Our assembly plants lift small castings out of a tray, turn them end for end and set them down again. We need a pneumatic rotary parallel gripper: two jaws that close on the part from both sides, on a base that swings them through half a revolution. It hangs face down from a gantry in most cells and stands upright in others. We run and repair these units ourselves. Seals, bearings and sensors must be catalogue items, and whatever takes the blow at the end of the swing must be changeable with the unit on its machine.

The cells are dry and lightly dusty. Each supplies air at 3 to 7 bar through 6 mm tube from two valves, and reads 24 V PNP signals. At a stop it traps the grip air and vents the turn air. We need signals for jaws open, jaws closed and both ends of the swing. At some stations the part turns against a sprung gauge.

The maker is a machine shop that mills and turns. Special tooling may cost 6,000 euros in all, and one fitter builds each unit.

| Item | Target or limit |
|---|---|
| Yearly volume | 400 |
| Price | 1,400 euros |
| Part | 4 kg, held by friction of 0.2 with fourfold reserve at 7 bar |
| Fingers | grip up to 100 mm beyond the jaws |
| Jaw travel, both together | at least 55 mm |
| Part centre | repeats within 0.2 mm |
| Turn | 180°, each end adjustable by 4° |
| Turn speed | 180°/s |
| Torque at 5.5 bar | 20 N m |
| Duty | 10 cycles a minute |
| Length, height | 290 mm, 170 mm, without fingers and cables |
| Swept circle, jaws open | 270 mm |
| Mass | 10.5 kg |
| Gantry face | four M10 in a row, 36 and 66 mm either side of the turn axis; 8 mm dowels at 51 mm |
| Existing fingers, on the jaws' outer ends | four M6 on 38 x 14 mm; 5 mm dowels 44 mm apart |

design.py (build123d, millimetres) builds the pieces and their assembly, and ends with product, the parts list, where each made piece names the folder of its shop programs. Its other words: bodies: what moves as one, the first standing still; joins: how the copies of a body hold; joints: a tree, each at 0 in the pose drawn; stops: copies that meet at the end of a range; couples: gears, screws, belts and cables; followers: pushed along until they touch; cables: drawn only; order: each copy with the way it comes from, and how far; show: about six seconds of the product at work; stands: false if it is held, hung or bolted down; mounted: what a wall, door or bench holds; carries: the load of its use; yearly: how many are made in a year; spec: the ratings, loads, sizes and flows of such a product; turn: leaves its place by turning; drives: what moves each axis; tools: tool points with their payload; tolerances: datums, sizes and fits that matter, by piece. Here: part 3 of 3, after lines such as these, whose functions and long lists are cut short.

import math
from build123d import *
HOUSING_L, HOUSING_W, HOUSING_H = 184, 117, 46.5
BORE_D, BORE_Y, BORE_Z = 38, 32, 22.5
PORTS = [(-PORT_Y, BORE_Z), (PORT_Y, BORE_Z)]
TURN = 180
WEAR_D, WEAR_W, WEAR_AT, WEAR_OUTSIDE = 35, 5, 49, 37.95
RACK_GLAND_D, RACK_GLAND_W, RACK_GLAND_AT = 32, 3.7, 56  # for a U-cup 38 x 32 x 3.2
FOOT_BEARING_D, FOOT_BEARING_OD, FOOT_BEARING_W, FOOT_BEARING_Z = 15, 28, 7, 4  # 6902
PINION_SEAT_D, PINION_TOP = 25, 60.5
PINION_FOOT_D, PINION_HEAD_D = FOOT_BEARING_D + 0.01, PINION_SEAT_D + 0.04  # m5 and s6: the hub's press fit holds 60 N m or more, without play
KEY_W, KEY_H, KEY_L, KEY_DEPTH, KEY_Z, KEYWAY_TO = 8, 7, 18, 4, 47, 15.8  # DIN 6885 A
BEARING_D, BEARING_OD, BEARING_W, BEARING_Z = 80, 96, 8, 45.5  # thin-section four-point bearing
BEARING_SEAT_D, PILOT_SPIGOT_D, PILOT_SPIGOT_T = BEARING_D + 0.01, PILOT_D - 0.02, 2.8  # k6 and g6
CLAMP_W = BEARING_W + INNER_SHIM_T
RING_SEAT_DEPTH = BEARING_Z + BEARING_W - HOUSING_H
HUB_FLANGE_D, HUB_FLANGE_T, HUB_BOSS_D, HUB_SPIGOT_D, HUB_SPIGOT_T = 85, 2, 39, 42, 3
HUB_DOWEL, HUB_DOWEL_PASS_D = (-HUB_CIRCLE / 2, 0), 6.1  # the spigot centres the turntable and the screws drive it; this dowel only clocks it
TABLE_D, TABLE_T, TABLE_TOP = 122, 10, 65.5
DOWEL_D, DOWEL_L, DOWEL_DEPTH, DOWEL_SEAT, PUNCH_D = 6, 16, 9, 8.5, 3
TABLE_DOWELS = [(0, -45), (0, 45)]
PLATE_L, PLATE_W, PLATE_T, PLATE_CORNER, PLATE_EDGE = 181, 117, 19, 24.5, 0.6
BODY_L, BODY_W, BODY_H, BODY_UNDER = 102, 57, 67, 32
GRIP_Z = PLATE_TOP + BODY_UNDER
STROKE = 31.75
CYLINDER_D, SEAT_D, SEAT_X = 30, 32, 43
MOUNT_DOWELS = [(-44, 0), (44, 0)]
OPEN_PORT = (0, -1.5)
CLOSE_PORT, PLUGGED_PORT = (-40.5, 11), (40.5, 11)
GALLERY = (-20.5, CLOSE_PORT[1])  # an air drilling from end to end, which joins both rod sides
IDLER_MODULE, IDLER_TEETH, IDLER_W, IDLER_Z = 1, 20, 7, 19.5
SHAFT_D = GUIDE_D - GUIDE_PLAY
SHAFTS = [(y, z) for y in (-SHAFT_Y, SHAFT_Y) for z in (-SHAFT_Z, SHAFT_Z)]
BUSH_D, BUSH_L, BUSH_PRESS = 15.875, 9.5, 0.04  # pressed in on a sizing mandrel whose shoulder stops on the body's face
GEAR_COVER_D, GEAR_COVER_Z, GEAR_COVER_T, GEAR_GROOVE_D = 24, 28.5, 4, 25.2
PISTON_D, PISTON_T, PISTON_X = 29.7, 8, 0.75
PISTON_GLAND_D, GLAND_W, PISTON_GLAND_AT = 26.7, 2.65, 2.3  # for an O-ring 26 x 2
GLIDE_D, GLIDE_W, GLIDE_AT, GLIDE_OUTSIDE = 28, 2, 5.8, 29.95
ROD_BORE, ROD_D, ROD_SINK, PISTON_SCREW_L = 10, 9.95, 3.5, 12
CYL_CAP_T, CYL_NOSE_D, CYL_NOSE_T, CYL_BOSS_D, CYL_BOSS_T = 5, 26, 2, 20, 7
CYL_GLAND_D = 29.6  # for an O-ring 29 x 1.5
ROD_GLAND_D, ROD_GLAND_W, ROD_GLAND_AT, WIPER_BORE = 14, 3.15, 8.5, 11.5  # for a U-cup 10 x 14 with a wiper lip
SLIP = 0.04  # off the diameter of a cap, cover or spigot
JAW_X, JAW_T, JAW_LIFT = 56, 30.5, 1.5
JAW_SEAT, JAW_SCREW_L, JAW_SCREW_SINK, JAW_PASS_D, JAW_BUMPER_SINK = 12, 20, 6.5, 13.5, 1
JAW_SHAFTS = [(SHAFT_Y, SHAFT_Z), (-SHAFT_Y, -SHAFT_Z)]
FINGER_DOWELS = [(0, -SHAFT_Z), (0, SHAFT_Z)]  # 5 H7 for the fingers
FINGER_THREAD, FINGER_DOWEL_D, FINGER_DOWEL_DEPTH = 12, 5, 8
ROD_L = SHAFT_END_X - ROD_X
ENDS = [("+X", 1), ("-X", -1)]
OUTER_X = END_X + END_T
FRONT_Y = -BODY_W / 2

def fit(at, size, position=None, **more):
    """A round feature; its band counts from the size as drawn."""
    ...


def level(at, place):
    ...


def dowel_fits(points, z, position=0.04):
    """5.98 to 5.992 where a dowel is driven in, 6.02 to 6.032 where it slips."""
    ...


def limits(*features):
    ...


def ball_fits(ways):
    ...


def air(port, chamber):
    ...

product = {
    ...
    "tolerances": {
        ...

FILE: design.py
        "Pinion shaft": limits(fit((-PINION_HEAD_D / 2, 0, KEY_Z), "js6", 0.02), fit((PINION_FOOT_D / 2, 0, FOOT_BEARING_Z + 3), "js5", 0.02)),
        "Bearing hub": limits(
            fit((-PINION_SEAT_D / 2, 0, 0), "H7", 0.03), fit((BEARING_SEAT_D / 2, 0, BEARING_W / 2), "js6"), fit(((HUB_SPIGOT_D - SLIP) / 2, 0, CLAMP_W + 1), "js7", 0.03),
            level((BEARING_D / 2 + 1, 0, 0), 0.05), level((BEARING_D / 2 - 2, 0, CLAMP_W), 0.05), *dowel_fits([HUB_DOWEL], BEARING_W / 2, 0.03)),
        "Bearing retainer": limits(
            fit((BEARING_OD / 2, 0, RING_SEAT_DEPTH / 2), "H7", 0.03), fit((PILOT_SPIGOT_D / 2, 0, -1), "js6"), level((BEARING_OD / 2 - 1, 0, RING_SEAT_DEPTH), 0.05)),
        "Turntable": limits(fit((HUB_SPIGOT_D / 2, 0, -TABLE_T / 2), "H7"), fit((*HUB_DOWEL, -TABLE_T / 2), "H11", 0.05), *dowel_fits(TABLE_DOWELS, -TABLE_T / 2)),
        "Adapter plate": limits(*dowel_fits(TABLE_DOWELS[:1], DOWEL_DEPTH / 2), *dowel_fits(MOUNT_DOWELS, PLATE_T - DOWEL_DEPTH / 2)),
        # The guide bores and the jaws' shaft seats are each cut in one set-up: their pitches differ by 0.04 at most, and the shafts' play takes 0.06
        "Gripper body": limits(
            *[fit((BODY_L / 2 - BUSH_L / 2, y, z), "H7", 0.02) for y, z in SHAFTS], fit((BODY_L / 4, 0, -CYLINDER_D / 2), "H8", 0.05, ra=0.4),
            *[fit((way * (SEAT_X + 2), 0, -SEAT_D / 2), "H8", 0.05) for _, way in ENDS], fit((GEAR_COVER_D / 2, 0, GEAR_COVER_Z + 2), "H8", 0.03),
            *ball_fits([(side, way * BODY_L / 2, GALLERY) for side, way in ENDS]), *dowel_fits(MOUNT_DOWELS[:1], DOWEL_DEPTH / 2 - BODY_UNDER)),
        "Jaw": limits(*[fit((JAW_SEAT / 2, y, z), "H7", 0.02) for y, z in JAW_SHAFTS], *[fit((JAW_T - FINGER_DOWEL_DEPTH / 2, y, z), "H7", 0.03) for y, z in FINGER_DOWELS]),
        "Guide shaft": limits(fit((0, SHAFT_D / 2, JAW_SEAT), "h6", ra=0.4)),
        "Rack shaft": limits(fit((0, SHAFT_D / 2, JAW_SEAT), "h6", ra=0.4)),
        "Piston rod": limits(fit((0, ROD_D / 2, ROD_L / 2), "h7", ra=0.4)),
        "Piston": limits(fit((ROD_BORE / 2, 0, PISTON_T - ROD_SINK + 0.5), "H8"), fit((PISTON_GLAND_D / 2, 0, PISTON_GLAND_AT), "h9"), fit((GLIDE_D / 2, 0, GLIDE_AT), "h8")),
        "Rack piston": limits(*[fit((d / 2, 0, side * at), size) for d, at, size in ((WEAR_D, WEAR_AT, "h8"), (RACK_GLAND_D, RACK_GLAND_AT, "h9")) for side in (-1, 1)]),
        "Cylinder cap": limits(fit(((SEAT_D - SLIP) / 2, 0, CYL_CAP_T - 0.7), "h8"), fit((CYL_GLAND_D / 2, 0, CYL_CAP_T / 2), "h9"), fit((ROD_GLAND_D / 2, 0, ROD_GLAND_AT), "H9")),
        "Gear cover": limits(fit(((GEAR_COVER_D - SLIP) / 2, 0, GEAR_COVER_T - 0.5), "h8"), *dowel_fits([(0, 0)], 0, 0.02)),
        "Idler pinion": limits(fit((0, 0, IDLER_W / 2), "H6")),
    },
    "show": [
        {"move": {"grip": STROKE}, "seconds": 0.7},
        {"move": {"grip": 0}, "seconds": 0.7},
        {"move": {"turn": -TURN}, "seconds": 1.6},
        {"move": {"grip": STROKE}, "seconds": 0.7},
        {"move": {"grip": 0}, "seconds": 0.7},
        {"move": {"turn": 0}, "seconds": 1.6},
    ],
    "carries": [{"on": ["Jaw-1", "Jaw-2"], "newtons": 40}],
    "stands": False,
    "mounted": ["Housing-1"],
    "spec": {
        "grams": 9510,
        "volts": 24,
        "mates": [["Port plate-1", "G1/8"], ["Gripper body-1", "M5"], ["Housing-1", "M10"], ["Jaw-1", "M6"]],
        "loads": [{"joint": "turn", "newton_metres": 25}, {"joint": "grip", "newtons": 880}, {"in": "Housing-1", "bar": 7}, {"in": "Gripper body-1", "bar": 7}],
        "flows": [
            *[air((OUTER_X + 11, y, z - 12), (way * HOUSING_L / 2 - way, way * math.copysign(BORE_Y, y) + 10, BORE_Z)) for y, z in PORTS for _, way in ENDS],
            air((OPEN_PORT[0], FRONT_Y - 14, GRIP_Z + OPEN_PORT[1]), (0, 0, GRIP_Z + 8)),
            *[air((CLOSE_PORT[0], FRONT_Y - 14, GRIP_Z + CLOSE_PORT[1]), (way * 25, 0, GRIP_Z + 10)) for _, way in ENDS],
        ],
    },
}
